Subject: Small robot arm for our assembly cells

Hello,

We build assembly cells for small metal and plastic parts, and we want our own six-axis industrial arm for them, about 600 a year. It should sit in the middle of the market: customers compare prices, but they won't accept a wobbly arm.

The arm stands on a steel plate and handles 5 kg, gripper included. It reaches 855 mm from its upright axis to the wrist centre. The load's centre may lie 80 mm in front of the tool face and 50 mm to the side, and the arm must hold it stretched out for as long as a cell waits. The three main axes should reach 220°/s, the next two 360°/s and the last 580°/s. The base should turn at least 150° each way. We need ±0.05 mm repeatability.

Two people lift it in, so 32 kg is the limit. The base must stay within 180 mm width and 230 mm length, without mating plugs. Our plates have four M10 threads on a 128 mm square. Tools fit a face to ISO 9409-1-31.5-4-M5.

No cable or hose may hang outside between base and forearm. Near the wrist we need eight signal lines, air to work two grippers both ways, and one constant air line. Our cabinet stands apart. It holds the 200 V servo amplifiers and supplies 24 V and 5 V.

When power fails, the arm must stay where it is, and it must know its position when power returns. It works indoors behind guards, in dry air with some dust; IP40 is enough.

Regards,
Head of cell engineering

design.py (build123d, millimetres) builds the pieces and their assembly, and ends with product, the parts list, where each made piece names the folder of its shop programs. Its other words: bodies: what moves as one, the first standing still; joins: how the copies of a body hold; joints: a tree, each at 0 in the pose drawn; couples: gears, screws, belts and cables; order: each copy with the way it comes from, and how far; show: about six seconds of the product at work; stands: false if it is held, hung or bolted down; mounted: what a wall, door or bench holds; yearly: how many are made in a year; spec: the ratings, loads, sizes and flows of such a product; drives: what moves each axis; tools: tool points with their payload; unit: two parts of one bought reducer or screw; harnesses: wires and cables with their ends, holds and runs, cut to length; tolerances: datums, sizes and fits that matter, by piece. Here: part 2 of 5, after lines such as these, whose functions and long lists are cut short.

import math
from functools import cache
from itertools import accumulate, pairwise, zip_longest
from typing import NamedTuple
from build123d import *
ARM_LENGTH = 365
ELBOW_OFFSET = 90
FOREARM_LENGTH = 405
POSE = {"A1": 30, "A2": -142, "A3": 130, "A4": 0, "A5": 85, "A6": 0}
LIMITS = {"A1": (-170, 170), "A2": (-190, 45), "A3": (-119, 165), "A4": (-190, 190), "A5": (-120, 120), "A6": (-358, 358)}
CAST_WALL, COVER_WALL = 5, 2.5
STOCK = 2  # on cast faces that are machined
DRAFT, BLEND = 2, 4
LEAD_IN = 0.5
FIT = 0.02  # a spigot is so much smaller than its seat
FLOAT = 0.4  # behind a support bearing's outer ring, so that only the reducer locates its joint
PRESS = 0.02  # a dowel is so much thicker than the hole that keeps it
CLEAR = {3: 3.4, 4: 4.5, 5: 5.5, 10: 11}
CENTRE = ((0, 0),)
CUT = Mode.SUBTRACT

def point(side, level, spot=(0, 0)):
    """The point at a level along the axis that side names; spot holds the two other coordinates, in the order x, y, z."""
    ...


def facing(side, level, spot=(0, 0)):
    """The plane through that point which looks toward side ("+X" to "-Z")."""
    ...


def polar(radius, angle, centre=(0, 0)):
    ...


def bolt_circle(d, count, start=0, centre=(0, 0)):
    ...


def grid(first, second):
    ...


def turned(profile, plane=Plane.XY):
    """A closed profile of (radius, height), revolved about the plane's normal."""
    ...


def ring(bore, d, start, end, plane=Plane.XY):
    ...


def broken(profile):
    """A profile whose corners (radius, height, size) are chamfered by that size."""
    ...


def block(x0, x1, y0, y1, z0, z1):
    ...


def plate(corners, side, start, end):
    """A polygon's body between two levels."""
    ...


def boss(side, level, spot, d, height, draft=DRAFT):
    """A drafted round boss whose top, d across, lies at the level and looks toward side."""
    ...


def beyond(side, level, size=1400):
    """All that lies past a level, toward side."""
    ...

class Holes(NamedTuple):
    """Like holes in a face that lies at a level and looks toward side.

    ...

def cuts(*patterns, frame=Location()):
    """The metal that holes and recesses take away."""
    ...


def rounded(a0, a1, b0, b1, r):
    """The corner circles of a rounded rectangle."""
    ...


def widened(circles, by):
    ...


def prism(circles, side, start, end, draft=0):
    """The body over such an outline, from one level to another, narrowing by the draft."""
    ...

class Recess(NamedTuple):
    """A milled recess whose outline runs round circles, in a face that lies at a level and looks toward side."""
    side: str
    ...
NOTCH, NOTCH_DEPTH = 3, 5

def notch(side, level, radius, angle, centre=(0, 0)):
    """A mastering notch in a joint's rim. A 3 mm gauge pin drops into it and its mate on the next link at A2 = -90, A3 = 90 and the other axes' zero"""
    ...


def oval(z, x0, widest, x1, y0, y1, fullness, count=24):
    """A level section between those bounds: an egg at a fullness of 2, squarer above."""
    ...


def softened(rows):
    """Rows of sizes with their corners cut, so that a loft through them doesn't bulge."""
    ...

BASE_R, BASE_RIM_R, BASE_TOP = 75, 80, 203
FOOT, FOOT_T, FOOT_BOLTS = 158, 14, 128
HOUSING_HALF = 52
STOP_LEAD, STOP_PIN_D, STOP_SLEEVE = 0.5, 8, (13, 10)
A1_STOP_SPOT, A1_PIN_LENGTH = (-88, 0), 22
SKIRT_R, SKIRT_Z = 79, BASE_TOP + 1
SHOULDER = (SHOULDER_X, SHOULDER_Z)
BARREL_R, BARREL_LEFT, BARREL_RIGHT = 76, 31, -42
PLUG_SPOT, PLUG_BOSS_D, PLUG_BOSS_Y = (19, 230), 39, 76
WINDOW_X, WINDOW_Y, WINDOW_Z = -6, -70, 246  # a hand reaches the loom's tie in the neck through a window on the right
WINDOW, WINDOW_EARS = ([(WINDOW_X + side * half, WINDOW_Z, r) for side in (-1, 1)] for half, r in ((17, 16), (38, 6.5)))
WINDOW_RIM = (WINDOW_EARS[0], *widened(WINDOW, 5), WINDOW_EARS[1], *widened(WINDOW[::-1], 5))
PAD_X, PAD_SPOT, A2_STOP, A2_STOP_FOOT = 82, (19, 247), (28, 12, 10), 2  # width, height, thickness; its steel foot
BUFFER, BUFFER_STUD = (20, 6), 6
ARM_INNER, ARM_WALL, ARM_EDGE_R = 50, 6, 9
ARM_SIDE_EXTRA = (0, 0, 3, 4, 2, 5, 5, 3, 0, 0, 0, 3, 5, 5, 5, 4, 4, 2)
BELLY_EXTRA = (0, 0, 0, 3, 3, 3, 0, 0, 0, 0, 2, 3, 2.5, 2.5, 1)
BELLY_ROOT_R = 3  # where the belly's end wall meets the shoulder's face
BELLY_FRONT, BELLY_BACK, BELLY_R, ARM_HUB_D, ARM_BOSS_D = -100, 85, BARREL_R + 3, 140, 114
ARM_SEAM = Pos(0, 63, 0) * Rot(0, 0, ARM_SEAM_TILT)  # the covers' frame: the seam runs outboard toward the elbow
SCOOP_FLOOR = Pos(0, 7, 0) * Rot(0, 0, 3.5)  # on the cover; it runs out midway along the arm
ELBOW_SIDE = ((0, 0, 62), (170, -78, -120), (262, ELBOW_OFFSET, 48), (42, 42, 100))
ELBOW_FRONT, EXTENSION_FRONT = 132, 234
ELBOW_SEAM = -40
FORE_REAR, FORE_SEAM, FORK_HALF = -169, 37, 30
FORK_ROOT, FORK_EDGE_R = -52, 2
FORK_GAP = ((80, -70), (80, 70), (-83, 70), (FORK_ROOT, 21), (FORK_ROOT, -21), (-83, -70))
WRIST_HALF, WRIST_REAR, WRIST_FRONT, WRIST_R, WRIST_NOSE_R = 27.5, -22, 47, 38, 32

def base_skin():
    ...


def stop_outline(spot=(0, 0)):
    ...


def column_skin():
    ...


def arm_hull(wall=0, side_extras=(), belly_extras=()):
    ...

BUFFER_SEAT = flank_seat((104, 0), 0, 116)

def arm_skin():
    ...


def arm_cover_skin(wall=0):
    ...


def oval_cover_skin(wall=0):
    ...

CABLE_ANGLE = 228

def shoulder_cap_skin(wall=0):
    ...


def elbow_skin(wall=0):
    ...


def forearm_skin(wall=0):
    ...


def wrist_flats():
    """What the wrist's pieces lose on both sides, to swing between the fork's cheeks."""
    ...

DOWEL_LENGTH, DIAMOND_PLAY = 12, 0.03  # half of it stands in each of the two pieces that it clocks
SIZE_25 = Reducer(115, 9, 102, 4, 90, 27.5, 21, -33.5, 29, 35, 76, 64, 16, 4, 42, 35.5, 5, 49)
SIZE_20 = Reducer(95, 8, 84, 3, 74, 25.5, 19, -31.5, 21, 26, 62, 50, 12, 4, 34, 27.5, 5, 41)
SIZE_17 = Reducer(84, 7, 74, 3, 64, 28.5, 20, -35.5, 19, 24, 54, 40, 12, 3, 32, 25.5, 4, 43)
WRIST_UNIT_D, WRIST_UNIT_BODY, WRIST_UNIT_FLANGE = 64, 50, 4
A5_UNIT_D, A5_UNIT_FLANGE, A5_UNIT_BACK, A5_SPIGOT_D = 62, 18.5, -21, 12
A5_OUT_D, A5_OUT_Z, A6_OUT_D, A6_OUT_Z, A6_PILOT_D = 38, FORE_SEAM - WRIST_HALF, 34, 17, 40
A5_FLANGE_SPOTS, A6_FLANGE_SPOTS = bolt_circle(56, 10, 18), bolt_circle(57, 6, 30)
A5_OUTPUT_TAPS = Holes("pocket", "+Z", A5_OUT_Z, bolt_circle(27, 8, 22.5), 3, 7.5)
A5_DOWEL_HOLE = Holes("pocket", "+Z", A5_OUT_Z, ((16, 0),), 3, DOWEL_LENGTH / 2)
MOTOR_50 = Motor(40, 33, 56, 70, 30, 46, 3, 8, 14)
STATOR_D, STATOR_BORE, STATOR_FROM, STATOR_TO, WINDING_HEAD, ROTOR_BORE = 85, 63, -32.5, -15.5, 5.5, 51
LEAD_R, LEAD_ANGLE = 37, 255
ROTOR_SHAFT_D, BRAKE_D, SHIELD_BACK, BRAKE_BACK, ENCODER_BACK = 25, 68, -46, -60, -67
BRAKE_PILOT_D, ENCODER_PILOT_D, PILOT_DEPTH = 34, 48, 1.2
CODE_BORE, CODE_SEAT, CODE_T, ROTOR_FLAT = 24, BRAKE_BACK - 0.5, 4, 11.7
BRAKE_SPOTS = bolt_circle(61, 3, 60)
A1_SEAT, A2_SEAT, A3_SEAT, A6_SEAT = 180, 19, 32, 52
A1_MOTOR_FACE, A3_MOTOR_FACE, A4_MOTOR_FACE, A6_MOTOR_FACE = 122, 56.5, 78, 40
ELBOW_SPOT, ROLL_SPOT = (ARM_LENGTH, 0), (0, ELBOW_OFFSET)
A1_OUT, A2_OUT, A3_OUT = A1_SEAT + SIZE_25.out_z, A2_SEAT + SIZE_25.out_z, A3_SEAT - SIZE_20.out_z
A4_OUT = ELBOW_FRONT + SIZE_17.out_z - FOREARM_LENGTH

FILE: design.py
class Sleeve(NamedTuple):
    """An acetal tube that keeps the harness off a spinning hollow shaft; its flange stands on z = 0."""
    d: float
    bore: float
    length: float
    pcd: float

    def profile(self):
        return broken([(self.bore / 2, -self.length, 0.7), (self.d / 2, -self.length, 0.4), (self.d / 2, 0), (self.pcd / 2 + 3.2, 0), (self.pcd / 2 + 3.2, SLEEVE_FLANGE), (self.bore / 2, SLEEVE_FLANGE, 2)])

    def holes(self):
        return Holes("through", "+Z", SLEEVE_FLANGE, bolt_circle(self.pcd, 2, 90), CLEAR[3], SLEEVE_FLANGE)


SLEEVE_FLANGE, WEB = 3, 7
A1_SLEEVE, A2_SLEEVE, A3_SLEEVE, A4_SLEEVE = Sleeve(26, 22, 87, 34), Sleeve(20, 17, 118, 27), Sleeve(20, 16, 68, 27), Sleeve(18, 15, 82, 27)


def output_mount(unit, sleeve, side, level):
    """What a link has where a reducer's output bears at a level: pilot, relief for the shaft's end, sleeve bore, screw holes, the sleeve's threads, dowel hole."""
    out = int(side[0] + "1")
    return (Holes("seat", side, level + 2 * out, CENTRE, unit.out_d, 2),
            Holes("pocket", side, level, CENTRE, max(unit.shaft, sleeve.pcd) + 5, 2),
            Holes("pocket", side, level - 2 * out, CENTRE, sleeve.d + 0.1, WEB + 1),
            Holes("through", side, level, unit.output_spots(), CLEAR[unit.out_screw], WEB),
            Holes("tap through", side, level - 2 * out, sleeve.holes().spots, 3, WEB - 2),
            Holes("ream", side, level, unit.dowel_holes().spots, unit.dowel, WEB + 0.5))


def body_pocket(unit, well):
    """Room for a reducer's body, below the floor of the well that takes its flange and screw heads."""
    floor = well.level - int(well.side[0] + "1") * well.depth
    return Holes("pocket", well.side, floor, CENTRE, unit.body + 1.5, unit.out_z - unit.flange - unit.screw - 3)


SEAL_WIDTH, SEAL_DEPTH = 3, 2
A1_SEAL_D, A2_SEAL_D, A3_SEAL_D = 150, 128, 106


def seal_groove(d, plane):
    return ring(d - SEAL_WIDTH, d + SEAL_WIDTH, -SEAL_DEPTH, 1, plane)


# ---------------------------------------------------------------- base
BASE_ROOM_R, BASE_CEILING, PANEL_X, PLATE_T, A1_PLATE_T = 69, 165, -106, 3, 4
HUB_D, HUB_PCD, HUB_TOP = 138, 126, 213
HUB_SPOTS = bolt_circle(HUB_PCD, 8)
HUB_DOWEL_SPOTS = bolt_circle(HUB_PCD, 1, 22.5)
BASE_WELL = Holes("pocket", "+Z", BASE_TOP, CENTRE, HUB_D + 3, BASE_TOP - A1_SEAT)
BASE_SEAT = Holes("seat", "+Z", A1_SEAT, CENTRE, SIZE_25.body, SIZE_25.depth + 1)
BASE_REDUCER_TAPS = Holes("tap", "+Z", A1_SEAT, SIZE_25.flange_spots(), 4, 12)
BASE_ACCESS = Holes("through", "+Z", A1_SEAT, bolt_circle(HUB_PCD, len(HUB_SPOTS), POSE["A1"]), 9.5, 19)
BASE_STOP_HOLE = Holes("ream", "+Z", BASE_TOP, (A1_STOP_SPOT,), STOP_PIN_D - PRESS, A1_PIN_LENGTH - STOP_SLEEVE[1])
A1_NOTCH = (SKIRT_R, 300)
BASE_NOTCH = notch("+Z", BASE_TOP, *A1_NOTCH)
BASE_POST_TAPS = Holes("tap", "-Z", A1_MOTOR_FACE + A1_PLATE_T, grid((-20, 20), (-48.5, 48.5)), 4, 10)
BOTTOM_OUTLINE = ((0, 0, 73), (-79, 36, 12), (-79, -36, 12))
BOTTOM_RECESS = Recess("-Z", 0, BOTTOM_OUTLINE, PLATE_T + 0.5)
BOTTOM_TAPS = Holes("tap", "-Z", BOTTOM_RECESS.depth, (*grid((46,), (-46, 46)), *grid((-85,), (-28, 28))), 4, 8.5)
FOOT_HOLES = Holes("through", "-Z", 0, grid(*[(-FOOT_BOLTS / 2, FOOT_BOLTS / 2)] * 2), CLEAR[10], FOOT_T + 3)
FOOT_PINS = Holes("ream", "-Z", 0, ((71, 45), (71, -45)), 6, 8)
FOOT_SEATS = Holes("pocket", "+Z", FOOT_T + 3, FOOT_HOLES.spots, 20.5, 3)
PANEL_RECESS = Recess("-X", PANEL_X - 9, rounded(-44, 44, 8, 106, 8.5), 9)
PANEL_TAPS = Holes("tap", "-X", PANEL_X, grid((-38, 38), (14, 99)), 4, 9)
RATING_RECESS = Recess("+Y", HOUSING_HALF, rounded(-101, -70, 23, 71, 3.2), 0.8)


def base_room():
    """The core, with its prints at top, bottom and rear."""
    with BuildPart() as room:
        add(turned(broken([(0, -40), (BASE_ROOM_R, -40), (BASE_ROOM_R, BASE_CEILING, 3), (SIZE_25.body / 2 - STOCK, BASE_CEILING), (SIZE_25.body / 2 - STOCK, A1_SEAT + STOCK),
                           (BASE_WELL.d / 2 - STOCK, A1_SEAT + STOCK), (BASE_WELL.d / 2 - STOCK, BASE_TOP + 40), (0, BASE_TOP + 40)])))
        add(prism(((-44, 20, 4), (-44, 129, 4), (-74, 103, 25), (-95, 20, 4)), "Y", 6 - HOUSING_HALF, HOUSING_HALF - 6))
        add(prism(rounded(-80, 0, -44, 44, 12), "Z", -40, 20))
        add(prism(rounded(-37.5, 37.5, 18, 96, 12), "X", -150, -90))
        add([boss("-Z", BASE_POST_TAPS.level - STOCK, spot, 11, 45) for spot in BASE_POST_TAPS.spots], mode=CUT)
        add([prism(((x, y, 6), (1.2 * x, 1.2 * y, 8)), "Z", 1, 18) for x, y in BOTTOM_TAPS.spots[:2]], mode=CUT)
    return room.part


def make_base():
    with BuildPart() as base:
        add(base_skin())
        add([beyond("-Z", 0), beyond("+Z", BASE_TOP)], mode=CUT)
        add(base_room(), mode=CUT)
        add(cuts(BASE_WELL, BASE_SEAT, BASE_REDUCER_TAPS, BASE_ACCESS, BASE_NOTCH, BASE_STOP_HOLE), mode=CUT)
        add(seal_groove(A1_SEAL_D, facing("+Z", BASE_TOP)), mode=CUT)
        add(cuts(BOTTOM_RECESS, BOTTOM_TAPS, FOOT_HOLES, FOOT_PINS, FOOT_SEATS, spot_faces(BASE_POST_TAPS), BASE_POST_TAPS), mode=CUT)
        add(cuts(PANEL_RECESS, PANEL_TAPS, RATING_RECESS), mode=CUT)
    return base.part


def spot_faces(taps, d=14):
    """The cut that faces the cast bosses round tapped holes."""
    return Holes("pocket", taps.side, taps.level + STOCK * int(taps.side[0] + "1"), taps.spots, d, STOCK)


# ---------------------------------------------------------------- column
NECK_ROOM_ROWS = ((229, -73, -5, 73, -72, 69, 1.95), (236, -73, -8, 73, -71, 66, 1.95), (244, -73, -14, 74, -68, 61, 1.95), (251, -71, -21, 76, -60, 51, 2.1), (257, -68, -23, 79, -51, 34, 2.4),
                  (267, -58, -10, 91, -41, 25, 3), (282, -44, 4, 107, -35, 24, 3.2), (299, -30, 16, 114, -31, 23, 3.2), (312, -12, 36, 115, -29, 21, 3), (322, 8, 56, 114, -26, 19, 3))
MOTOR_HUB_D, BARREL_ROOM_D, SHIELD_SPIGOT_D = 103, 138, 84
SHIELD_PCD, EARTH_ANGLE = 94, CABLE_ANGLE + 45
COLUMN_SEAT = Holes("seat", "-Z", SKIRT_Z, CENTRE, HUB_D, HUB_TOP - SKIRT_Z)
COLUMN_TAPS = Holes("tap", "-Z", HUB_TOP, HUB_SPOTS, 5, 11)
COLUMN_DOWELS = Holes("ream", "-Z", HUB_TOP, HUB_DOWEL_SPOTS, 5, DOWEL_LENGTH / 2 + 1)
PAD_FACE = Recess("+X", PAD_X + 6, widened(stop_outline(PAD_SPOT), 1.5), 6)
PAD_TAPS = Holes("tap", "+X", PAD_X, tuple(end[:2] for end in stop_outline(PAD_SPOT)), 3, 7)
A2_NOTCH_R = 68.5
SKIRT_NOTCH, BARREL_NOTCH = notch("-Z", SKIRT_Z, *A1_NOTCH), notch("+Y", BARREL_LEFT, A2_NOTCH_R, 0, SHOULDER)
BARREL_FACE = Holes("pocket", "+Y", BARREL_LEFT + 6, (SHOULDER,), 2 * BARREL_R + 3, 6)
BARREL_WELL = Holes("pocket", "+Y", BARREL_LEFT, (SHOULDER,), SIZE_25.od + 3, BARREL_LEFT - A2_SEAT)
BARREL_SEAT = Holes("seat", "+Y", A2_SEAT, (SHOULDER,), SIZE_25.body, SIZE_25.depth + 1)
STATOR_SEAT = Holes("seat", "+Y", A2_SEAT - BARREL_SEAT.depth, (SHOULDER,), STATOR_D + 0.05, A2_SEAT - BARREL_SEAT.depth - STATOR_FROM)
BARREL_TAPS = Holes("tap", "+Y", A2_SEAT, SIZE_25.flange_spots(SHOULDER), 4, 12)
PLUG_SEAT = Holes("pocket", "+Y", PLUG_BOSS_Y, (PLUG_SPOT,), 32, 8, above=4)
PLUG_TAP = Holes("tap through", "+Y", PLUG_BOSS_Y - PLUG_SEAT.depth, (PLUG_SPOT,), 24, 26)
CAP_FACE = Holes("pocket", "-Y", BARREL_RIGHT - 10, (SHOULDER,), 2 * BARREL_R - 1, 10, above=3)
SHIELD_SEAT = Holes("seat", "-Y", BARREL_RIGHT, (SHOULDER,), SHIELD_SPIGOT_D, 11)
SHIELD_TAPS = Holes("tap", "-Y", BARREL_RIGHT, (*bolt_circle(SHIELD_PCD, 4, CABLE_ANGLE, SHOULDER), polar(SHIELD_PCD / 2, EARTH_ANGLE, SHOULDER)), 4, 11)
CAP_TAPS = Holes("tap", "-Y", BARREL_RIGHT, bolt_circle(135, 4, CABLE_ANGLE + 45, SHOULDER), 3, 9)
WINDOW_FACE = Recess("-Y", -SKIRT_R, widened(WINDOW_RIM, 1), SKIRT_R + WINDOW_Y)
WINDOW_TAPS = Holes("tap", "-Y", WINDOW_Y, tuple(ear[:2] for ear in WINDOW_EARS), 3, 7)


def column_room():
    """The core, with its prints below, in the window and at both ends of the barrel."""
    axis, bore, well = facing("+Y", 0, SHOULDER), SHIELD_SPIGOT_D / 2 - STOCK, BARREL_WELL.d / 2 - STOCK
    with BuildPart() as room:
        add(Solid.make_loft([oval(*row) for row in softened(NECK_ROOM_ROWS)]))
        add([ring(0, 2 * (BARREL_R + CAST_WALL), -70, BARREL_RIGHT + CAST_WALL, axis), beyond("-Y", WINDOW_Y + CAST_WALL)], mode=CUT)
        add(turned([(0, SKIRT_Z - 40), (HUB_D / 2 - STOCK, SKIRT_Z - 40), (HUB_D / 2 - STOCK, HUB_TOP - STOCK), (56, HUB_TOP - STOCK), (56, 232), (0, 232)]))
        fillet(room.edges(Select.NEW), BLEND)  # the loom's loop lies on this rim
        add(ring(0, BARREL_ROOM_D, -70, 8, axis))
        add(turned([(0, BARREL_RIGHT - STOCK), (MOTOR_HUB_D / 2, BARREL_RIGHT - STOCK), (MOTOR_HUB_D / 2 + 1, 3), (MOTOR_HUB_D / 2 + 4, 6), (60, 6), (72, 18), (72, 40), (0, 40)], axis), mode=CUT)
        add([ring(0, 36, 53, 90, facing("+Y", 0, PLUG_SPOT)), prism(widened(stop_outline(PAD_SPOT), 1), "X", PAD_X - 13, PAD_X, -30)], mode=CUT)
        add([boss("+Y", WINDOW_Y + 12, spot, 10, 12) for spot in WINDOW_TAPS.spots], mode=CUT)
        add(prism(WINDOW, "Y", -25, -SKIRT_R - 1))
        add([prism(((*spot, 4.5), (*polar(73, CABLE_ANGLE + 45 + 90 * k, SHOULDER), 7)), "Y", BARREL_RIGHT - STOCK, BARREL_RIGHT + 14) for k, spot in enumerate(CAP_TAPS.spots)], mode=CUT)
        add(turned([(0, -60), (bore, -60), (bore, -8), (SIZE_25.body / 2 - STOCK, -6), (SIZE_25.body / 2 - STOCK, A2_SEAT + STOCK), (well, A2_SEAT + STOCK), (well, 60), (0, 60)], axis))
    return room.part


def make_column():
    with BuildPart() as column:
        add(column_skin())
        add(beyond("-Z", SKIRT_Z), mode=CUT)
        add(column_room(), mode=CUT)
        add(cuts(COLUMN_SEAT, COLUMN_TAPS, COLUMN_DOWELS, SKIRT_NOTCH, PLUG_SEAT, PLUG_TAP, PAD_FACE, PAD_TAPS), mode=CUT)
        add(cuts(BARREL_FACE, BARREL_WELL, BARREL_SEAT, STATOR_SEAT, BARREL_TAPS, BARREL_NOTCH), mode=CUT)
        add(seal_groove(A2_SEAL_D, facing("+Y", BARREL_LEFT, SHOULDER)), mode=CUT)
        add(cuts(CAP_FACE, SHIELD_SEAT, SHIELD_TAPS, CAP_TAPS, WINDOW_FACE, WINDOW_TAPS), mode=CUT)
    return column.part


# ---------------------------------------------------------------- upper arm
A3_PLATE_T = 4
# The hub is a dish whose ribs lead the reducer's ring into the walls. Two spars run from the ring toward the elbow, and fall to a bulkhead under the motor's plate.
# From the motor to the elbow an arch closes the section round the belt.
HUB_FLOOR, HUB_END_WALL, HUB_RING_D = 48, 11, 102
RIB_FOOT, RIB_TOP, RIB, RIB_BLEND = 20, 57, 6, 2
RIB_ANGLES = (52, 97, 143, 190, 233, 275)
SPAR, SPAR_ANGLES, SPAR_FALL = 14, (4, 324), 8
BULKHEAD_X, BULKHEAD_TOP = 110, 53
ARCH_X, ARCH_WALL, ARCH_RAKE = (218, 308), 8, 15
ARCH = ((-40, -41.5, 1), (-2, -34, 6), (-2, 18.5, 6), (-40, 25.5, 1))  # its hollow, in the covers' frame
ARM_FACES = (Holes("pocket", "-Y", A3_SEAT - STOCK, CENTRE, 2 * BELLY_R - 3, STOCK, above=BELLY_ROOT_R, corner=BELLY_ROOT_R),
             Holes("pocket", "-Y", A3_SEAT - STOCK, (ELBOW_SPOT,), ARM_BOSS_D + 4, STOCK))
ARM_WELL = Holes("pocket", "-Y", A3_SEAT, CENTRE, SIZE_25.od + 1, A2_SEAT + SIZE_25.flange + SIZE_25.screw + 1 - A3_SEAT)
ARM_MOUNT = output_mount(SIZE_25, A2_SLEEVE, "-Y", A2_OUT)
ARM_POCKET = body_pocket(SIZE_25, ARM_WELL)
ARM_SEAT = Holes("seat", "-Y", A3_SEAT, (ELBOW_SPOT,), SIZE_20.body, 16)
ARM_REDUCER_TAPS = Holes("tap", "-Y", A3_SEAT, SIZE_20.flange_spots(ELBOW_SPOT), 3, 10)
A3_NOTCH_R = 57
ARM_NOTCHES = (notch("-Y", A3_SEAT, A2_NOTCH_R, 270), notch("-Y", A3_SEAT, A3_NOTCH_R, 90, ELBOW_SPOT))
BUFFER_TAP = Holes("tap", "+Z", 0, CENTRE, 6, BUFFER_STUD + 1)  # on its seat
A3_STOP_R, A3_STOP_ANGLE, A3_PIN_LENGTH = 67, 202, 20
ARM_STOP_HOLE = Holes("ream", "-Y", ARM_INNER, (polar(A3_STOP_R, A3_STOP_ANGLE, ELBOW_SPOT),), STOP_PIN_D - PRESS, A3_PIN_LENGTH - STOP_SLEEVE[1])
ARM_WEB = Holes("pocket", "+Y", A2_OUT + WEB + STOCK, CENTRE, 76, STOCK)
ARM_PLATE_TAPS = Holes("tap", "+Y", A3_MOTOR_FACE, grid((BULKHEAD_X, 202), (-27, -3)), 4, 9.5)
ARM_CLIP_TAPS = Holes("tap", "+Y", 59, ((72, -22), (200, -69)), 4, 7)
ARM_EARTH_TAP = Holes("tap", "+Y", 63, ((260, -61),), 4, 8.5)
ARM_BRACKET_TAP = Holes("tap", "+Y", 62, ((283, -57),), 4, 7.5)
ARM_COVER_TAPS = Holes("tap", "+Y", 0, ((-76, -14), (223, -77), (223, 43), (330, -44), (321, 36), (419, 12)), 4, 9)  # in the covers' frame
OVAL_TAPS = Holes("tap", "+Y", 0, ((51, -46), (55, 7)), 3, 8)
ARM_BOSSES = (ARM_PLATE_TAPS, ARM_CLIP_TAPS, ARM_EARTH_TAP, ARM_BRACKET_TAP)
DRAIN_R, DRAIN_ANGLE, DRAIN_Y, DRAIN_SLOPE = 81.5, 164, 52, 9  # a screw in the tail's rim closes the drain of the arm's hollow
DRAIN_SEAT = Plane(point("Y", DRAIN_Y, polar(DRAIN_R, DRAIN_ANGLE)), z_dir=point("Y", -math.tan(math.radians(DRAIN_SLOPE)), polar(1, DRAIN_ANGLE))).location
DRAIN_TAP = Holes("tap", "+Z", 0, CENTRE, 4, 8)
GATE_RELIEF = (10, 0.6)  # under a cover's trimmed gate
ARM_GATE_RELIEF = Holes("pocket", "+Y", 0, ((ARM_LENGTH / 2, -87.2),), *GATE_RELIEF)


def hub_ribs():
    """The hub's floor, with the ring round the reducer's screws, its ribs, the spars and the bulkhead; below the floor it is the belly's end wall."""
    with BuildPart() as floor:
        add(boss("+Y", HUB_FLOOR, (0, 0), 2 * (BELLY_R + HUB_END_WALL), 90, 1.3))
        fillet(floor.edges().sort_by(Axis.Y)[-1], BLEND)
    rays = [*((angle, BELLY_R - 2, RIB) for angle in RIB_ANGLES), *((angle, 2 * BELLY_R, SPAR) for angle in SPAR_ANGLES)]
    with BuildPart() as hub:
        add(boss("+Y", RIB_TOP, (0, 0), HUB_RING_D, RIB_TOP - RIB_FOOT, 4))
        add([prism(((*polar(ARM_WEB.d / 2, angle), width / 2), (*polar(reach, angle), width / 2)), "Y", RIB_TOP, RIB_FOOT, -DRAFT) for angle, reach, width in rays])
        fillet(hub.edges(Select.NEW).filter_by(Plane.XZ, reverse=True), RIB)
        add(beyond("+X", BULKHEAD_X), mode=CUT)
        add(prism(((BULKHEAD_X, BELLY_FRONT, RIB / 2), (BULKHEAD_X, BELLY_BACK, RIB / 2)), "Y", RIB_TOP, -30, -1))
        fillet(hub.edges(Select.NEW).filter_by(Plane.XZ, reverse=True), BLEND)
        add(floor.part)
        fillet(hub.edges(Select.NEW).filter_by(lambda e: e.center().Y > RIB_FOOT + 1), BLEND - 1)
        add([boss("-Y", ARM_WEB.level, (0, 0), ARM_WEB.d + 2, 14, 20), Pos(BULKHEAD_X, BULKHEAD_TOP) * Rot(0, 0, -SPAR_FALL) * beyond("+Y", 0)], mode=CUT)
    return hub.part


def arch():
    with BuildPart() as vault:
        add(prism(widened(ARCH, ARCH_WALL), "X", ARCH_X[0], ARM_LENGTH))
        add(prism(ARCH, "X", ARCH_X[0], ARM_LENGTH), mode=CUT)
        add([beyond("-Y", -36), end_wall(ARCH_X[1], "+X", 0, ARCH_RAKE)], mode=CUT)
        faces = vault.faces().sort_by(Axis.X)
        fillet((faces[0].edges() + faces[-1].edges()).filter_by(lambda e: e.center().Y > -35), BLEND - 1)
    return ARM_SEAM * vault.part


def over_seam(stock=0):
    """All that lies outboard of the cover's seam, but for the arch's place."""
    return ARM_SEAM * (beyond("+Y", stock) - block(ARCH_X[0] - 2, ARCH_X[1] + 2, -1, 16, -49, 35))


@cache
def arm_room():
    """The arm's hollow."""
    seam = [(ARM_SEAM * Pos(x, STOCK + 1, z)).position for x, z in ARM_COVER_TAPS.spots + OVAL_TAPS.spots]
    post_x, post_z = ARM_PLATE_TAPS.spots[2]  # a rib braces the motor plate's tallest post
    with BuildPart() as room:
        add(arm_hull(ARM_WALL, ARM_SIDE_EXTRA, BELLY_EXTRA))
        add([boss("-Y", HUB_FLOOR - 1, (0, 0), ARM_HUB_D - 22, 20, 8), boss("-Y", ARM_SEAT.level + ARM_SEAT.depth - 1, ELBOW_SPOT, ARM_BOSS_D - 26, 14, 30)])
        add(hub_ribs(), mode=CUT)
        fillet(room.edges(Select.NEW).filter_by(lambda e: e.center().X > BULKHEAD_X + RIB_BLEND), RIB_BLEND)
        add(arch(), mode=CUT)
        fillet(room.edges(Select.NEW), BLEND)
        add(prism(((post_x, post_z, RIB / 2), (post_x + 50, post_z, RIB / 2)), "Y", BULKHEAD_TOP, -10, -1), mode=CUT)
        fillet(room.edges(Select.NEW), RIB_BLEND)
        add([*(boss("+Y", top.Y, (top.X, top.Z), 11, top.Y - A3_SEAT) for top in seam), *(boss("+Y", taps.level + STOCK, spot, 10, 90, 1) for taps in ARM_BOSSES for spot in taps.spots)], mode=CUT)
        fillet(room.edges(Select.NEW).filter_by_position(Axis.X, ARCH_X[0] - 6, ARCH_X[1]), RIB_BLEND)
        add(boss("+Y", ARM_INNER + ARM_STOP_HOLE.depth - 0.5, ARM_STOP_HOLE.spots[0], 18, 5, 45), mode=CUT)
        add(BUFFER_SEAT * prism(((-20, 0, 6), (0, 0, 5)), "Z", -13, -1, -30), mode=CUT)
    return room.part


def make_upper_arm():
    with BuildPart() as arm:
        add(arm_skin())
        add(arm_room(), mode=CUT)
        add(over_seam(), mode=CUT)
        add(cuts(*ARM_FACES, ARM_WELL, ARM_POCKET, *ARM_MOUNT, ARM_SEAT, ARM_REDUCER_TAPS, ARM_STOP_HOLE, *ARM_NOTCHES), mode=CUT)
        add(cuts(ARM_WEB, *(spot_faces(taps) for taps in ARM_BOSSES), *ARM_BOSSES), mode=CUT)
        add(cuts(ARM_GATE_RELIEF, ARM_COVER_TAPS, OVAL_TAPS, frame=ARM_SEAM), mode=CUT)
        add(cuts(BUFFER_TAP, frame=BUFFER_SEAT) + cuts(DRAIN_TAP, frame=DRAIN_SEAT), mode=CUT)
    return arm.part


# ---------------------------------------------------------------- elbow housing and extension
ELBOW_LEFT, ELBOW_BULKHEAD, A4_BRACKET_T = A3_SEAT - 1, 116, 3
ELBOW_HUB_FOOT, ELBOW_HUB_BLEND = 26, 3  # the hub is a cone that runs into the wall
ELBOW_WINDOW = ((0, 0, 33), (82, 50, 20), (84, 96, 18), (26, 58, 54))
ELBOW_FACE = Holes("pocket", "+Y", 48, CENTRE, 121, 48 - ELBOW_LEFT)
ELBOW_WELL = Holes("pocket", "+Y", ELBOW_LEFT, CENTRE, SIZE_20.od + 3, ELBOW_LEFT - A3_SEAT + SIZE_20.flange + SIZE_20.screw + 1)
ELBOW_MOUNT = output_mount(SIZE_20, A3_SLEEVE, "+Y", A3_OUT)
ELBOW_POCKET = body_pocket(SIZE_20, ELBOW_WELL)
ELBOW_NOTCH = notch("+Y", ELBOW_LEFT, A3_NOTCH_R, 180)
ELBOW_WEB = Holes("pocket", "-Y", A3_OUT - WEB - STOCK, CENTRE, 62, STOCK)
ELBOW_MOTOR_TAPS = Holes("tap", "-Y", 13, ((44, 81), (64, 81)), 4, 10)
ELBOW_BRACKET_TAP = Holes("tap", "-Y", 3, ((-20, 46),), 4, 8)
ELBOW_EARTH_TAP = Holes("tap", "-Y", 5, ((-7, 65),), 4, 9)
ROLL_BRACKET_TAP = Holes("tap", "-Y", 20, ((13, 102),), 4, 8)
UNION_TAP = Holes("tap", "-Y", 0, ((-13, 80),), 4, 9)
ELBOW_BOSSES = (ELBOW_MOTOR_TAPS, ELBOW_BRACKET_TAP, ELBOW_EARTH_TAP, ROLL_BRACKET_TAP, UNION_TAP)
ELBOW_COVER_TAPS = Holes("tap", "-Y", ELBOW_SEAM, ((0, -42), (-39, 40), (12, 117), (114, 118), (114, 54)), 3, 8.5)
ELBOW_SEAT = Holes("seat", "+X", ELBOW_FRONT, (ROLL_SPOT,), SIZE_17.body, ELBOW_FRONT - ELBOW_BULKHEAD + 1)
ELBOW_REDUCER_TAPS = Holes("tap", "+X", ELBOW_FRONT, SIZE_17.flange_spots(ROLL_SPOT), 3, 9)
ELBOW_GATE_RELIEF = Holes("pocket", "-Y", ELBOW_SEAM, ((ELBOW_FRONT, ELBOW_OFFSET),), *GATE_RELIEF)
# The arm's stop pin runs in a track in the left flank, whose two ends it strikes.
TRACK_WIDTH, TRACK_FLOOR = 16, ARM_INNER - STOP_SLEEVE[1] - 1.5
TRACK_SHORT = math.degrees((TRACK_WIDTH - STOP_SLEEVE[0]) / 2 / A3_STOP_R) - STOP_LEAD
TRACK = (A3_STOP_ANGLE + LIMITS["A3"][0] + TRACK_SHORT, A3_STOP_ANGLE + LIMITS["A3"][1] - TRACK_SHORT)


def stop_track():
    with BuildPart() as track:
        with BuildSketch(facing("-Y", TRACK_FLOOR)):
            SlotArc(Edge.make_circle(A3_STOP_R, start_angle=TRACK[0], end_angle=TRACK[1]), TRACK_WIDTH)
        extrude(amount=TRACK_FLOOR - ARM_INNER)
    return track.part


def elbow_room():
    """The core, with its prints through the window and the front."""
    with BuildPart() as room:
        add(elbow_skin(CAST_WALL))
        add([beyond("+X", ELBOW_BULKHEAD), beyond("-Y", ELBOW_SEAM + 7)], mode=CUT)
        add(turned([(0, ELBOW_WEB.level), (46, ELBOW_WEB.level), (66, ELBOW_HUB_FOOT), (81, 33), (81, 60), (0, 60)], facing("+Y", 0)), mode=CUT)
        fillet(room.edges(Select.NEW).filter_by_position(Axis.Y, ELBOW_WEB.level, ELBOW_HUB_FOOT), ELBOW_HUB_BLEND)
        add([boss("-Y", taps.level - STOCK, spot, 12, 49 - taps.level, 1) for taps in ELBOW_BOSSES for spot in taps.spots], mode=CUT)
        add(prism(ELBOW_WINDOW, "Y", ELBOW_SEAM + 9, -70))
        add(ring(0, SIZE_17.body - 2 * STOCK, ELBOW_BULKHEAD - 2, ELBOW_FRONT + 35, facing("+X", 0, ROLL_SPOT)))
    return room.part


def make_elbow_housing():
    with BuildPart() as housing:
        add(elbow_skin())
        add([beyond("+X", ELBOW_FRONT), beyond("-Y", ELBOW_SEAM)], mode=CUT)
        add(elbow_room(), mode=CUT)
        add(cuts(ELBOW_FACE, ELBOW_WELL, ELBOW_POCKET, *ELBOW_MOUNT, ELBOW_NOTCH), mode=CUT)
        add([seal_groove(A3_SEAL_D, facing("+Y", ELBOW_LEFT)), stop_track()], mode=CUT)
        add(cuts(ELBOW_WEB, *(spot_faces(taps, 16) for taps in ELBOW_BOSSES), *ELBOW_BOSSES, ELBOW_COVER_TAPS, ELBOW_GATE_RELIEF), mode=CUT)
        add(cuts(ELBOW_SEAT, ELBOW_REDUCER_TAPS), mode=CUT)
    return housing.part


EXTENSION_REAR, EXTENSION_FLANGE = ELBOW_FRONT + 0.2, 6
A4_BEARING, A4_SEAL_BORE, A4_SEAL_WIDTH, A4_SEAL_ROOM = (65, 85, 10), 70, 8, 10
A4_NOTCH = (47.5, 270)
EXTENSION_WELL = Holes("pocket", "-X", EXTENSION_REAR, (ROLL_SPOT,), SIZE_17.od + 0.6, ELBOW_FRONT + SIZE_17.flange - EXTENSION_REAR)
EXTENSION_BORE = Holes("seat", "-X", ELBOW_FRONT + SIZE_17.flange, (ROLL_SPOT,), SIZE_17.body, EXTENSION_FLANGE + 3)  # the pilot, bored in line with the bearing's seat
EXTENSION_HOLES = Holes("through", "-X", EXTENSION_BORE.level, ELBOW_REDUCER_TAPS.spots, CLEAR[3], EXTENSION_FLANGE)
EXTENSION_FLOOR = Holes("pocket", "+X", EXTENSION_BORE.level + EXTENSION_FLANGE + STOCK, (ROLL_SPOT,), 80.4, STOCK)
EXTENSION_BEARING = Holes("seat", "+X", EXTENSION_FRONT, (ROLL_SPOT,), A4_BEARING[1] + FIT, A4_SEAL_ROOM + A4_BEARING[2] + FLOAT)
EXTENSION_NOTCH = notch("+X", EXTENSION_FRONT, *A4_NOTCH, ROLL_SPOT)


def extension_room():
    """The core, with a print at each end."""
    floor, neck, bore = EXTENSION_FLOOR.level, EXTENSION_BORE.level - STOCK, EXTENSION_BORE.d / 2 - STOCK
    return turned([(0, ELBOW_FRONT - 30), (40, ELBOW_FRONT - 30), (40, neck), (bore, neck), (bore, floor), (41, floor), (42.5, floor + 3), (42.5, 200), (40.8, 206),
                   (40.8, EXTENSION_FRONT + 30), (0, EXTENSION_FRONT + 30)], facing("+X", 0, ROLL_SPOT))


def make_extension():
    with BuildPart() as tube:
        add(elbow_skin())
        add([beyond("-X", EXTENSION_REAR), beyond("+X", EXTENSION_FRONT)], mode=CUT)
        add(extension_room(), mode=CUT)
        add(cuts(EXTENSION_WELL, EXTENSION_BORE, EXTENSION_HOLES, EXTENSION_FLOOR, EXTENSION_BEARING, EXTENSION_NOTCH), mode=CUT)
    return tube.part


# ---------------------------------------------------------------- forearm
FORE_WALL, FORE_FLOOR, FORE_BOTTOM = -156, -39, -47
TRUNNION_SEAT_D, A5_BEARING, A5_PLATE_T = 38, (30, 37, 4), 3
FORE_WINDOW = ((FORE_WALL + 7, FORE_FLOOR + 7, 7), (-77, FORE_FLOOR + 10, 10), (-71, 4, 12), (-76, 29, 10), (FORE_WALL + 7, 32, 7))
FORE_ROOM = tuple(Recess(side, level, FORE_WINDOW, FORE_SEAM + 0.5) for side, level in (("+Y", FORE_SEAM), ("-Y", -FORE_SEAM)))
FORE_SEAT = Holes("seat", "-X", FORE_REAR, CENTRE, A4_BEARING[0], 3)

FORE_BORE = Holes("pocket", "-X", FORE_REAR + 3, CENTRE, 46, 11)
FORE_WEB = Holes("pocket", "+X", FORE_WALL, CENTRE, 68, STOCK)  # the seat of the screws' heads
FORE_PCD, FORE_FIRST = 56.5, 150
FORE_HOLES = Holes("through", "-X", FORE_REAR + 3, bolt_circle(FORE_PCD, 6, FORE_FIRST), CLEAR[4], 8)
FORE_DOWELS = Holes("ream", "-X", FORE_HOLES.level, bolt_circle(FORE_PCD, 1), 4, FORE_HOLES.depth + 0.5)
FORE_ACCESS = Holes("pocket", "+X", FORK_ROOT, FORE_HOLES.spots, 10.5, 17)  # the driver's way to those screws, through the fork's root
ACCESS_FLATS = Holes("pocket", "+X", FORK_ROOT, bolt_circle(FORE_PCD, 2, 90), 14, 9.5)  # cored, so that the drill starts square where the root slopes
FORE_NOTCH = notch("-X", FORE_REAR, *A4_NOTCH)
A5_GAUGE_SPOT = (33, 10)  # the gauge pin goes through the left cheek into the wrist head
# The covers' screws: x, z and the way in which the notch round each opens
LEFT_COVER_SCREWS = ((46.5, 0, 0), (-28, 37, 90), (-28, -37, 270), (-163, 37.5, 135), (-163, -37.5, 225))
RIGHT_COVER_SCREWS = ((-28, 35.5, 80), (-28, -35.5, 280), *LEFT_COVER_SCREWS[3:])
FORE_COVER_TAPS = tuple(Holes("tap", side, level, tuple(screw[:2] for screw in screws), 3, 9.5)
                        for side, level, screws in (("+Y", FORE_SEAM, LEFT_COVER_SCREWS), ("-Y", -FORE_SEAM, RIGHT_COVER_SCREWS)))
GATE_RELIEFS = tuple(Holes("pocket", taps.side, taps.level, ((FORE_REAR - 1, 0),), *GATE_RELIEF) for taps in FORE_COVER_TAPS)
CHEEK = FORE_SEAM - FORK_HALF
FORE_REDUCER_SEAT = Holes("seat", "+Y", FORE_SEAM, CENTRE, WRIST_UNIT_BODY, CHEEK + 1)
FORE_REDUCER_TAPS = Holes("tap through", "+Y", FORE_SEAM, A5_FLANGE_SPOTS, 3, CHEEK)
FORE_PLATE_TAPS = Holes("tap", "+Y", FORE_SEAM, ((-42.5, -7), (-42.5, 19)), 4, 10)
TRUNNION_SEAT = Holes("seat", "-Y", -FORE_SEAM, CENTRE, TRUNNION_SEAT_D, CHEEK + 1)
TRUNNION_TAPS = Holes("tap through", "-Y", -FORE_SEAM, bolt_circle(47, 4, 45), 3, CHEEK)
FORE_CLIP_TAP = Holes("tap", "-Y", -FORE_SEAM, ((-46, -12),), 4, 10)
FORE_EARTH_TAP = FORE_CLIP_TAP._replace(spots=((-60.5, 26),))
FORE_GAUGE = Holes("ream", "+Y", FORE_SEAM, (A5_GAUGE_SPOT,), NOTCH, CHEEK + 0.5)
TOOL_SOCKET_SEAT = Holes("pocket", "-Z", FORE_BOTTOM - 3, ((-127, 0),), 25, 3)
TOOL_SOCKET_TAP = Holes("tap through", "-Z", FORE_BOTTOM, TOOL_SOCKET_SEAT.spots, 16, FORE_FLOOR - FORE_BOTTOM)
PORT_RECESS = Recess("-Z", FORE_BOTTOM - 3, rounded(-109, -81, -29, 29, 5.5), 6)
PORT_SPOTS = (*grid((-101,), (-18, -6, 6, 18)), *grid((-90,), (-12, 0, 12)))  # room for M5 fittings 11 across
PORT_WINDOW = Recess("-Z", FORE_FLOOR - 5, tuple((*PORT_SPOTS[k], 6) for k in (0, 4, 6, 3)), 5.5)
VALVE_HOLES = Holes("through", "-Z", FORE_FLOOR - 5, grid((-85.5,), (-24, 24)), CLEAR[3], 5)


def forked_skin():
    with BuildPart() as fork:
        add(forearm_skin())
        add(plate(FORK_GAP, "Y", -FORK_HALF, FORK_HALF), mode=CUT)
        fillet(fork.edges(Select.NEW), FORK_EDGE_R)
        add(cuts(ACCESS_FLATS), mode=CUT)
    return fork.part


def make_forearm():
    with BuildPart() as fork:
        add(forked_skin())
        add([beyond("-X", FORE_REAR), beyond("+Y", FORE_SEAM), beyond("-Y", -FORE_SEAM)], mode=CUT)
        add(cuts(*FORE_ROOM, FORE_SEAT, FORE_BORE, FORE_WEB, FORE_HOLES, FORE_DOWELS, FORE_ACCESS, FORE_NOTCH), mode=CUT)
        add(cuts(*FORE_COVER_TAPS, *GATE_RELIEFS, FORE_REDUCER_SEAT, FORE_REDUCER_TAPS, FORE_PLATE_TAPS, TRUNNION_SEAT, TRUNNION_TAPS, FORE_CLIP_TAP, FORE_EARTH_TAP, FORE_GAUGE), mode=CUT)
        add(cuts(TOOL_SOCKET_SEAT, TOOL_SOCKET_TAP, PORT_RECESS, PORT_WINDOW, VALVE_HOLES), mode=CUT)
    return fork.part


# ---------------------------------------------------------------- moulded covers; each is its outside less its hollow
COVER_SEAT = 2.5  # plastic under a screw's head


def screw_wells(taps, play=0):
    """A long cover's holes are wider by the play, for the scatter of its shrinkage."""
    hole, r, seat = (CLEAR[taps.d] + play) / 2, taps.d * 0.75 + 0.9 + play / 2, COVER_SEAT
    return [turned([(0, -1), (hole, -1), (hole + 0.1, seat), (r, seat), (r + 1, seat + 57), (0, seat + 57)], Plane(place)) for place in taps.places()]


def screw_bosses(taps):
    r = taps.d * 0.75 + 2.6
    return [turned([(0, -6), (r - 0.1, -6), (r + 1, 57), (0, 57)], Plane(place)) for place in taps.places()]


def shell(outside, hollow):
    with BuildPart() as cover:
        add(outside)
        add(hollow, mode=CUT)
    return cover.part


def shoulder_cap_forms():
    return shoulder_cap_skin() - beyond("+Y", BARREL_RIGHT) - screw_wells(CAP_TAPS), shoulder_cap_skin(COVER_WALL) - screw_bosses(CAP_TAPS)


def make_shoulder_cap():
    return shell(*shoulder_cap_forms())


SERVICE_OPENING = ((-8, -12, 28), (26, -36, 15), (28, 5, 15))  # under the oval cover
OVAL_BOSS_D, SHUT_OFF = 9.6, 4  # the openings' edges lean so far, where the mould's halves shut on each other
PEG_SPOT, PEG_D, GROMMET_HOLE = (-44, -16), 4, 7  # a peg in a rubber grommet holds the end that has no screw
OVAL_LIP = (-57.6, -16)  # the gate is trimmed to this small lip


def arm_cover_forms():
    openings = [prism(SERVICE_OPENING, "Y", -1, 20, -SHUT_OFF), *(boss("-Y", -1, spot, OVAL_BOSS_D, 25, SHUT_OFF) for spot in OVAL_TAPS.spots), boss("-Y", -1, PEG_SPOT, GROMMET_HOLE - 0.7, 8, SHUT_OFF)]
    return arm_cover_skin() - beyond("-Y", 0) - screw_wells(ARM_COVER_TAPS, 0.4) - openings, arm_cover_skin(COVER_WALL) - screw_bosses(ARM_COVER_TAPS)


def make_arm_cover():
    return shell(*arm_cover_forms())


def oval_posts():
    """Two reach through the arm cover to the casting; the third is the peg."""
    return [*(boss("-Y", 0, spot, OVAL_BOSS_D, 12, 1) for spot in OVAL_TAPS.spots), turned(broken([(0, 1), (PEG_D / 2, 1, 0.7), (PEG_D / 2 + 0.2, -10), (0, -10)]), facing("-Y", 0, PEG_SPOT))]


def oval_cover_forms():
    outside = SCOOP_FLOOR * (oval_cover_skin() + Pos(OVAL_LIP[0], 0, OVAL_LIP[1]) * block(0, 2.5, -1, 0.8, -2.5, 2.5) - beyond("-Y", 0)) + oval_posts() - screw_wells(OVAL_TAPS)
    return outside, SCOOP_FLOOR * oval_cover_skin(COVER_WALL) - screw_bosses(OVAL_TAPS) - oval_posts()[-1]


def make_oval_cover():
    return shell(*oval_cover_forms())


def end_wall(x, side, y, lean):
    """All that lies past a cover's drafted end, which stands on the seam at x, y."""
    return Pos(x, y, 0) * Rot(0, 0, lean) * beyond(side, 0)


ELBOW_COVER_INSET = 11.7  # its rim is blunt, and stands back a little from the casting's edge


def elbow_cover_forms():
    rim = prism(widened(ELBOW_SIDE, -ELBOW_COVER_INSET), "Y", ELBOW_SEAM, ELBOW_SEAM - 10, 10)
    outside = (elbow_skin() & rim) - end_wall(ELBOW_FRONT, "+X", ELBOW_SEAM, -DRAFT) - screw_wells(ELBOW_COVER_TAPS)
    hollow = elbow_skin(COVER_WALL) - beyond("+Y", ELBOW_SEAM + 2) - end_wall(ELBOW_FRONT - COVER_WALL, "+X", ELBOW_SEAM, -DRAFT) - screw_bosses(ELBOW_COVER_TAPS)
    return outside, hollow


def make_elbow_cover():
    return shell(*elbow_cover_forms())


def screw_notches(screws, taps, wall=0):
    """Open bays at a cover's rim, in which the screws' heads lie."""
    out, r = math.copysign(1, taps.level), taps.d * 0.75 + 1.1 + wall
    return [prism(((x, z, r), (*polar(16, angle, (x, z)), r + 4)), "Y", taps.level + out * (COVER_SEAT - 3 * wall), taps.level + out * 45, -DRAFT) for x, z, angle in screws]


def forearm_cover_form(screws, taps, wall):
    """The dome beyond a seam, with its drafted and rounded end."""
    out = math.copysign(1, taps.level)
    with BuildPart() as form:
        add(forearm_skin(wall))
        add(beyond(taps.side, taps.level - out * (wall + 3)), mode=Mode.INTERSECT)
        add(end_wall(FORE_REAR + wall, "-X", taps.level, -out * DRAFT), mode=CUT)
        fillet(form.faces().sort_by(Axis.X)[0].edges().sort_by(SortBy.LENGTH)[-1], BLEND - wall)
        add(beyond(taps.side, taps.level - out * wall), mode=Mode.INTERSECT)
        add(screw_notches(screws, taps, wall), mode=CUT)
        add(cuts(taps._replace(kind="through", d=CLEAR[taps.d], depth=1, above=COVER_SEAT)), mode=CUT)
    return form.part


def left_forearm_cover_forms():
    return [forearm_cover_form(LEFT_COVER_SCREWS, FORE_COVER_TAPS[0], wall) for wall in (0, COVER_WALL)]


def right_forearm_cover_forms():
    return [forearm_cover_form(RIGHT_COVER_SCREWS, FORE_COVER_TAPS[1], wall) for wall in (0, COVER_WALL)]


def make_left_forearm_cover():
    return shell(*left_forearm_cover_forms())


def make_right_forearm_cover():
    return shell(*right_forearm_cover_forms())


# ---------------------------------------------------------------- turned pieces, each about its own z
HUB_RING, HUB_R = HUB_TOP - 11, HUB_D / 2 - 0.06
HUB_PROFILE = broken([(A1_SLEEVE.d / 2 + 0.05, A1_OUT + 2), (20, A1_OUT + 2), (20, A1_OUT), (SIZE_25.out_d / 2, A1_OUT), (SIZE_25.out_d / 2, A1_OUT - 2, LEAD_IN), (44, A1_OUT - 2), (47, HUB_RING),
                      (HUB_R, HUB_RING, LEAD_IN), (HUB_R, HUB_TOP, 1), (37.5, HUB_TOP), (37.5, A1_OUT + WEB), (A1_SLEEVE.d / 2 + 0.05, A1_OUT + WEB, LEAD_IN)])
HUB_TIE_ANGLE = -60  # behind the neck's window
HUB_BRACKET_TAP = Holes("tap", "+Z", HUB_TOP, (polar(42, HUB_TIE_ANGLE),), 4, 8)
HUB_DOWELS = Holes("ream", "+Z", HUB_TOP, HUB_DOWEL_SPOTS, COLUMN_DOWELS.d, DOWEL_LENGTH / 2)
HUB_HOLES = (Holes("through", "+Z", A1_OUT + WEB, SIZE_25.output_spots(), CLEAR[4], WEB), Holes("through", "+Z", HUB_TOP, HUB_SPOTS, CLEAR[5], HUB_TOP - HUB_RING),
             Holes("tap through", "+Z", A1_OUT + WEB, A1_SLEEVE.holes().spots, 3, WEB - 2), HUB_BRACKET_TAP,
             Holes("ream", "+Z", A1_OUT + WEB, SIZE_25.dowel_holes().spots, SIZE_25.dowel, WEB + 0.5), HUB_DOWELS)


def make_a1_hub():
    with BuildPart() as hub:
        add(turned(HUB_PROFILE))
        add(cuts(*HUB_HOLES), mode=CUT)
    return hub.part


A2_INPUT, A2_BEARING, A2_BEARING_Z = A2_SEAT + SIZE_25.in_z, (25, 37, 7), SHIELD_BACK + 2
ROTOR_SHAFT_PROFILE = broken([(10.5, ENCODER_BACK), ((CODE_BORE - FIT) / 2, ENCODER_BACK, LEAD_IN), ((CODE_BORE - FIT) / 2, CODE_SEAT), ((ROTOR_SHAFT_D - FIT) / 2, CODE_SEAT),
                              ((ROTOR_SHAFT_D - FIT) / 2, A2_BEARING_Z + A2_BEARING[2]), (14.2, A2_BEARING_Z + A2_BEARING[2]), (14.2, STATOR_FROM - 2),
                              (ROTOR_BORE / 2 - FIT, STATOR_FROM - 2, LEAD_IN), (ROTOR_BORE / 2 - FIT, STATOR_TO + 2), (27, STATOR_TO + 2), (27, A2_INPUT + 4),
                              (SIZE_25.in_d / 2, A2_INPUT + 4, LEAD_IN), (SIZE_25.in_d / 2, A2_INPUT), (10.5, A2_INPUT)])
BRAKE_FLAT_END = SHIELD_BACK - 2
ROTOR_SHAFT_WELLS = Holes("pocket", "-Z", STATOR_FROM - 2, SIZE_25.input_taps().spots, 6, 8.5)
ROTOR_SHAFT_HOLES = Holes("through", "-Z", ROTOR_SHAFT_WELLS.level + ROTOR_SHAFT_WELLS.depth, ROTOR_SHAFT_WELLS.spots, CLEAR[3], 11.5)


def make_a2_rotor_shaft():
    with BuildPart() as shaft:
        add(turned(ROTOR_SHAFT_PROFILE))
        add(cuts(ROTOR_SHAFT_WELLS, ROTOR_SHAFT_HOLES), mode=CUT)
        add(block(ROTOR_FLAT, 14, -6, 6, ENCODER_BACK, BRAKE_FLAT_END), mode=CUT)
    return shaft.part


def mirrored(spots, centre=(0, 0)):
    """Spots (x, z) of a link about a centre, as a piece whose z is the link's y has them."""
    return tuple((x - centre[0], centre[1] - z) for x, z in spots)


SHIELD_PROFILE = broken([(BRAKE_PILOT_D / 2, SHIELD_BACK), (MOTOR_HUB_D / 2, SHIELD_BACK, LEAD_IN), (MOTOR_HUB_D / 2, BARREL_RIGHT), (SHIELD_SPIGOT_D / 2 - FIT / 2, BARREL_RIGHT),
                         (SHIELD_SPIGOT_D / 2 - FIT / 2, BARREL_RIGHT + 2.5, LEAD_IN), (23, BARREL_RIGHT + 2.5), (23, BARREL_RIGHT + 5), ((A2_BEARING[1] + FIT) / 2, BARREL_RIGHT + 5, LEAD_IN),
                         ((A2_BEARING[1] + FIT) / 2, A2_BEARING_Z - FLOAT), (BRAKE_PILOT_D / 2, A2_BEARING_Z - FLOAT)])
SHIELD_HOLES = Holes("through", "-Z", SHIELD_BACK, mirrored(SHIELD_TAPS.spots, SHOULDER), CLEAR[4], 4)
SHIELD_LEAD_HOLE = Holes("through", "-Z", SHIELD_BACK, (polar(LEAD_R, -LEAD_ANGLE),), 5.5, 6.5)
SHIELD_BRAKE_TAPS = Holes("tap through", "-Z", SHIELD_BACK, BRAKE_SPOTS, 3, 6.5)


def make_a2_end_shield():
    with BuildPart() as shield:
        add(turned(SHIELD_PROFILE))
        add(cuts(SHIELD_HOLES, SHIELD_LEAD_HOLE, SHIELD_BRAKE_TAPS), mode=CUT)
    return shield.part


A4_SHAFT_END, A4_BEARING_X = FORE_HOLES.level, EXTENSION_FRONT - EXTENSION_BEARING.depth + FLOAT - FOREARM_LENGTH  # its z is the forearm's x
A4_SHAFT_PROFILE = broken([(0, A4_OUT + 2), (16, A4_OUT + 2), (16, A4_OUT), (SIZE_17.out_d / 2, A4_OUT), (SIZE_17.out_d / 2, A4_OUT - 2, LEAD_IN), (30, A4_OUT - 2),
                           (30, A4_BEARING_X - 8), (34.5, A4_BEARING_X - 3), (34.5, A4_BEARING_X), ((A4_BEARING[0] - FIT) / 2, A4_BEARING_X), ((A4_BEARING[0] - FIT) / 2, A4_SHAFT_END, LEAD_IN),
                           (24, A4_SHAFT_END, LEAD_IN), (24, A4_OUT + WEB), (0, A4_OUT + WEB)])
A4_SHAFT_HOLES = output_mount(SIZE_17, A4_SLEEVE, "-Z", A4_OUT)[2:]
A4_SHAFT_TAPS = Holes("tap", "+Z", A4_SHAFT_END, FORE_HOLES.spots, 4, 10)
A4_SHAFT_DOWELS = Holes("ream", "+Z", A4_SHAFT_END, FORE_DOWELS.spots, FORE_DOWELS.d, DOWEL_LENGTH / 2)


def make_a4_shaft():
    with BuildPart() as shaft:
        add(turned(A4_SHAFT_PROFILE))
        add(cuts(*A4_SHAFT_HOLES, A4_SHAFT_TAPS, A4_SHAFT_DOWELS), mode=CUT)
    return shaft.part


SEAL_RING_LENGTH, SEAL_RING_CONE = 11.8, (1.2, 3.3)


def seal_ring_profile(stock=0):
    """The hardened, ground track for a DIN 3760 shaft seal, with its 20 degree lead-in."""
    bore, r, (drop, run) = A4_BEARING[0] / 2 + FIT / 2 - stock, A4_SEAL_BORE / 2 + stock, SEAL_RING_CONE
    return [(bore, 0), (r, 0), (r, SEAL_RING_LENGTH - run * (1 + stock / drop)), (r - stock - drop, SEAL_RING_LENGTH), (bore, SEAL_RING_LENGTH)]


def make_a4_seal_ring():
    with BuildPart() as track:
        add(turned(seal_ring_profile()))
    return track.part


A5_BEARING_Y = WRIST_HALF - A5_BEARING[2]  # its z points to the robot's right
TRUNNION_PROFILE = broken([(12, A5_BEARING_Y), ((A5_BEARING[0] - FIT) / 2, A5_BEARING_Y, LEAD_IN), ((A5_BEARING[0] - FIT) / 2, WRIST_HALF), (16, WRIST_HALF),
                           (16, FORK_HALF), (TRUNNION_SEAT_D / 2 - FIT / 2, FORK_HALF, LEAD_IN),
                           (TRUNNION_SEAT_D / 2 - FIT / 2, FORE_SEAM), (27, FORE_SEAM), (27, FORE_SEAM + 3, LEAD_IN), (12, FORE_SEAM + 3, 2.5)])
TRUNNION_HOLES = Holes("through", "+Z", FORE_SEAM + 3, TRUNNION_TAPS.spots, CLEAR[3], 3)


def make_trunnion():
    with BuildPart() as trunnion:
        add(turned(TRUNNION_PROFILE))
        add(cuts(TRUNNION_HOLES), mode=CUT)
    return trunnion.part


# The wrist's pieces stand on the A6 axis: their z points to the tool, their x along A5 to the robot's right.
WRIST_CROWN = ((33, WRIST_REAR), (WRIST_R, 2), (33, 26))
HEAD_NOSE = ((WRIST_NOSE_R, 32), (WRIST_NOSE_R, WRIST_FRONT), (0, WRIST_FRONT), (0, WRIST_REAR))
MOTOR_POCKET = rounded(-21, 21, -21, 21, 5.2)
HEAD_POCKETS = (Recess("+Z", WRIST_FRONT, MOTOR_POCKET, 35), Recess("-Z", WRIST_REAR, MOTOR_POCKET, 35))
HEAD_SEAT = Holes("seat", "+Z", WRIST_FRONT, CENTRE, 52, WRIST_FRONT - A6_MOTOR_FACE + 0.3)
HEAD_FRONT_TAPS = Holes("tap", "+Z", WRIST_FRONT, A6_FLANGE_SPOTS, 3, 9)
HEAD_REAR_TAPS = Holes("tap", "-Z", WRIST_REAR, bolt_circle(53, 2, 90), 3, 8)
HEAD_BEARING = Holes("seat", "+X", WRIST_HALF, CENTRE, A5_BEARING[1] + FIT, A5_BEARING[2] + FLOAT)
HEAD_BORE = Holes("pocket", "+X", A5_BEARING_Y, CENTRE, 34.6, 3.5)
HEAD_WELLS = Holes("pocket", "+X", -21, A5_OUTPUT_TAPS.spots, 6, 3)
HEAD_WALL = WRIST_HALF + HEAD_WELLS.level
HEAD_PILOT = Holes("ream", "+X", HEAD_WELLS.level, CENTRE, A5_SPIGOT_D, HEAD_WALL + 0.5)  # reamed in line with the bearing's seat
HEAD_HOLES = Holes("through", "-X", -WRIST_HALF, A5_OUTPUT_TAPS.spots, CLEAR[3], HEAD_WALL - HEAD_WELLS.depth)
HEAD_DOWEL = Holes("ream", "-X", -WRIST_HALF, (A5_DOWEL_HOLE.spots[0][::-1],), 3, HEAD_WALL + 0.5)
HEAD_GAUGE = Holes("ream", "-X", -WRIST_HALF, ((-A5_GAUGE_SPOT[1], A5_GAUGE_SPOT[0]),), NOTCH, 3)


def make_wrist_head():
    with BuildPart() as head:
        with BuildSketch(Plane.XZ):
            with BuildLine():
                ThreePointArc(*WRIST_CROWN)
                Polyline(WRIST_CROWN[2], *HEAD_NOSE, WRIST_CROWN[0])
            make_face()
        revolve(axis=Axis.Z)
        add(wrist_flats(), mode=CUT)
        add(cuts(*HEAD_POCKETS, HEAD_SEAT, HEAD_FRONT_TAPS, HEAD_REAR_TAPS), mode=CUT)
        add(cuts(HEAD_BEARING, HEAD_BORE, HEAD_WELLS, HEAD_PILOT, HEAD_HOLES, HEAD_DOWEL, HEAD_GAUGE), mode=CUT)
    return head.part


WRIST_CAP_CROWN = (WRIST_CROWN[0], (29.6, -30.5), (22, -36))
WRIST_CAP_POCKET = Recess("+Z", WRIST_REAR, rounded(-21, 21, -21, 21, 15), 9.5)
WRIST_CAP_WELLS = Holes("pocket", "-Z", WRIST_CAP_CROWN[2][1], HEAD_REAR_TAPS.spots, 6, 10)
WRIST_CAP_HOLES = Holes("through", "+Z", WRIST_REAR, HEAD_REAR_TAPS.spots, CLEAR[3], 4)


def make_wrist_cap():
    with BuildPart() as cap:
        with BuildSketch(Plane.XZ):
            with BuildLine():
                ThreePointArc(*WRIST_CAP_CROWN)
                Polyline(WRIST_CAP_CROWN[2], (0, WRIST_CAP_CROWN[2][1]), (0, WRIST_REAR), WRIST_CAP_CROWN[0])
            make_face()
        revolve(axis=Axis.Z)
        add(wrist_flats(), mode=CUT)
        add(cuts(WRIST_CAP_POCKET, WRIST_CAP_WELLS, WRIST_CAP_HOLES), mode=CUT)
    return cap.part


ADAPTER_PROFILE = broken([(MOTOR_50.pilot / 2, A6_MOTOR_FACE, LEAD_IN), (HEAD_SEAT.d / 2 - FIT, A6_MOTOR_FACE, LEAD_IN), (HEAD_SEAT.d / 2 - FIT, WRIST_FRONT), (WRIST_NOSE_R, WRIST_FRONT),
                          (WRIST_NOSE_R, A6_SEAT), (A6_PILOT_D / 2, A6_SEAT, LEAD_IN), (A6_PILOT_D / 2, A6_SEAT - 7), (MOTOR_50.pilot / 2, A6_SEAT - 7)])
ADAPTER_HOLES = (Holes("tap", "-Z", A6_MOTOR_FACE, MOTOR_50.spots(), 3, 7.5), Holes("through", "-Z", WRIST_FRONT, A6_FLANGE_SPOTS, CLEAR[3], A6_SEAT - WRIST_FRONT))
# Two O-rings keep the gear's grease in: one under the motor's flange, one under the circular spline's. They are squeezed by a quarter
CORD, CORD_GROOVE = 2, (2.7, 1.5)
O_RINGS = (("-Z", A6_MOTOR_FACE, 34), ("+Z", A6_SEAT, 44))  # side, level, inner diameter


def make_a6_adapter():
    width, depth = CORD_GROOVE
    with BuildPart() as adapter:
        add(turned(ADAPTER_PROFILE))
        add(cuts(*ADAPTER_HOLES), mode=CUT)
        add([ring(d + CORD - width, d + CORD + width, -depth, 1, facing(side, level)) for side, level, d in O_RINGS], mode=CUT)
        add(wrist_flats(), mode=CUT)
    return adapter.part


# ISO 9409-1-31.5-4-M5: register 40 h8, recess 20 H7 and 6 deep, pin hole 5 H7
A6_OUT, FLANGE_RECESS = A6_SEAT + A6_OUT_Z, 6
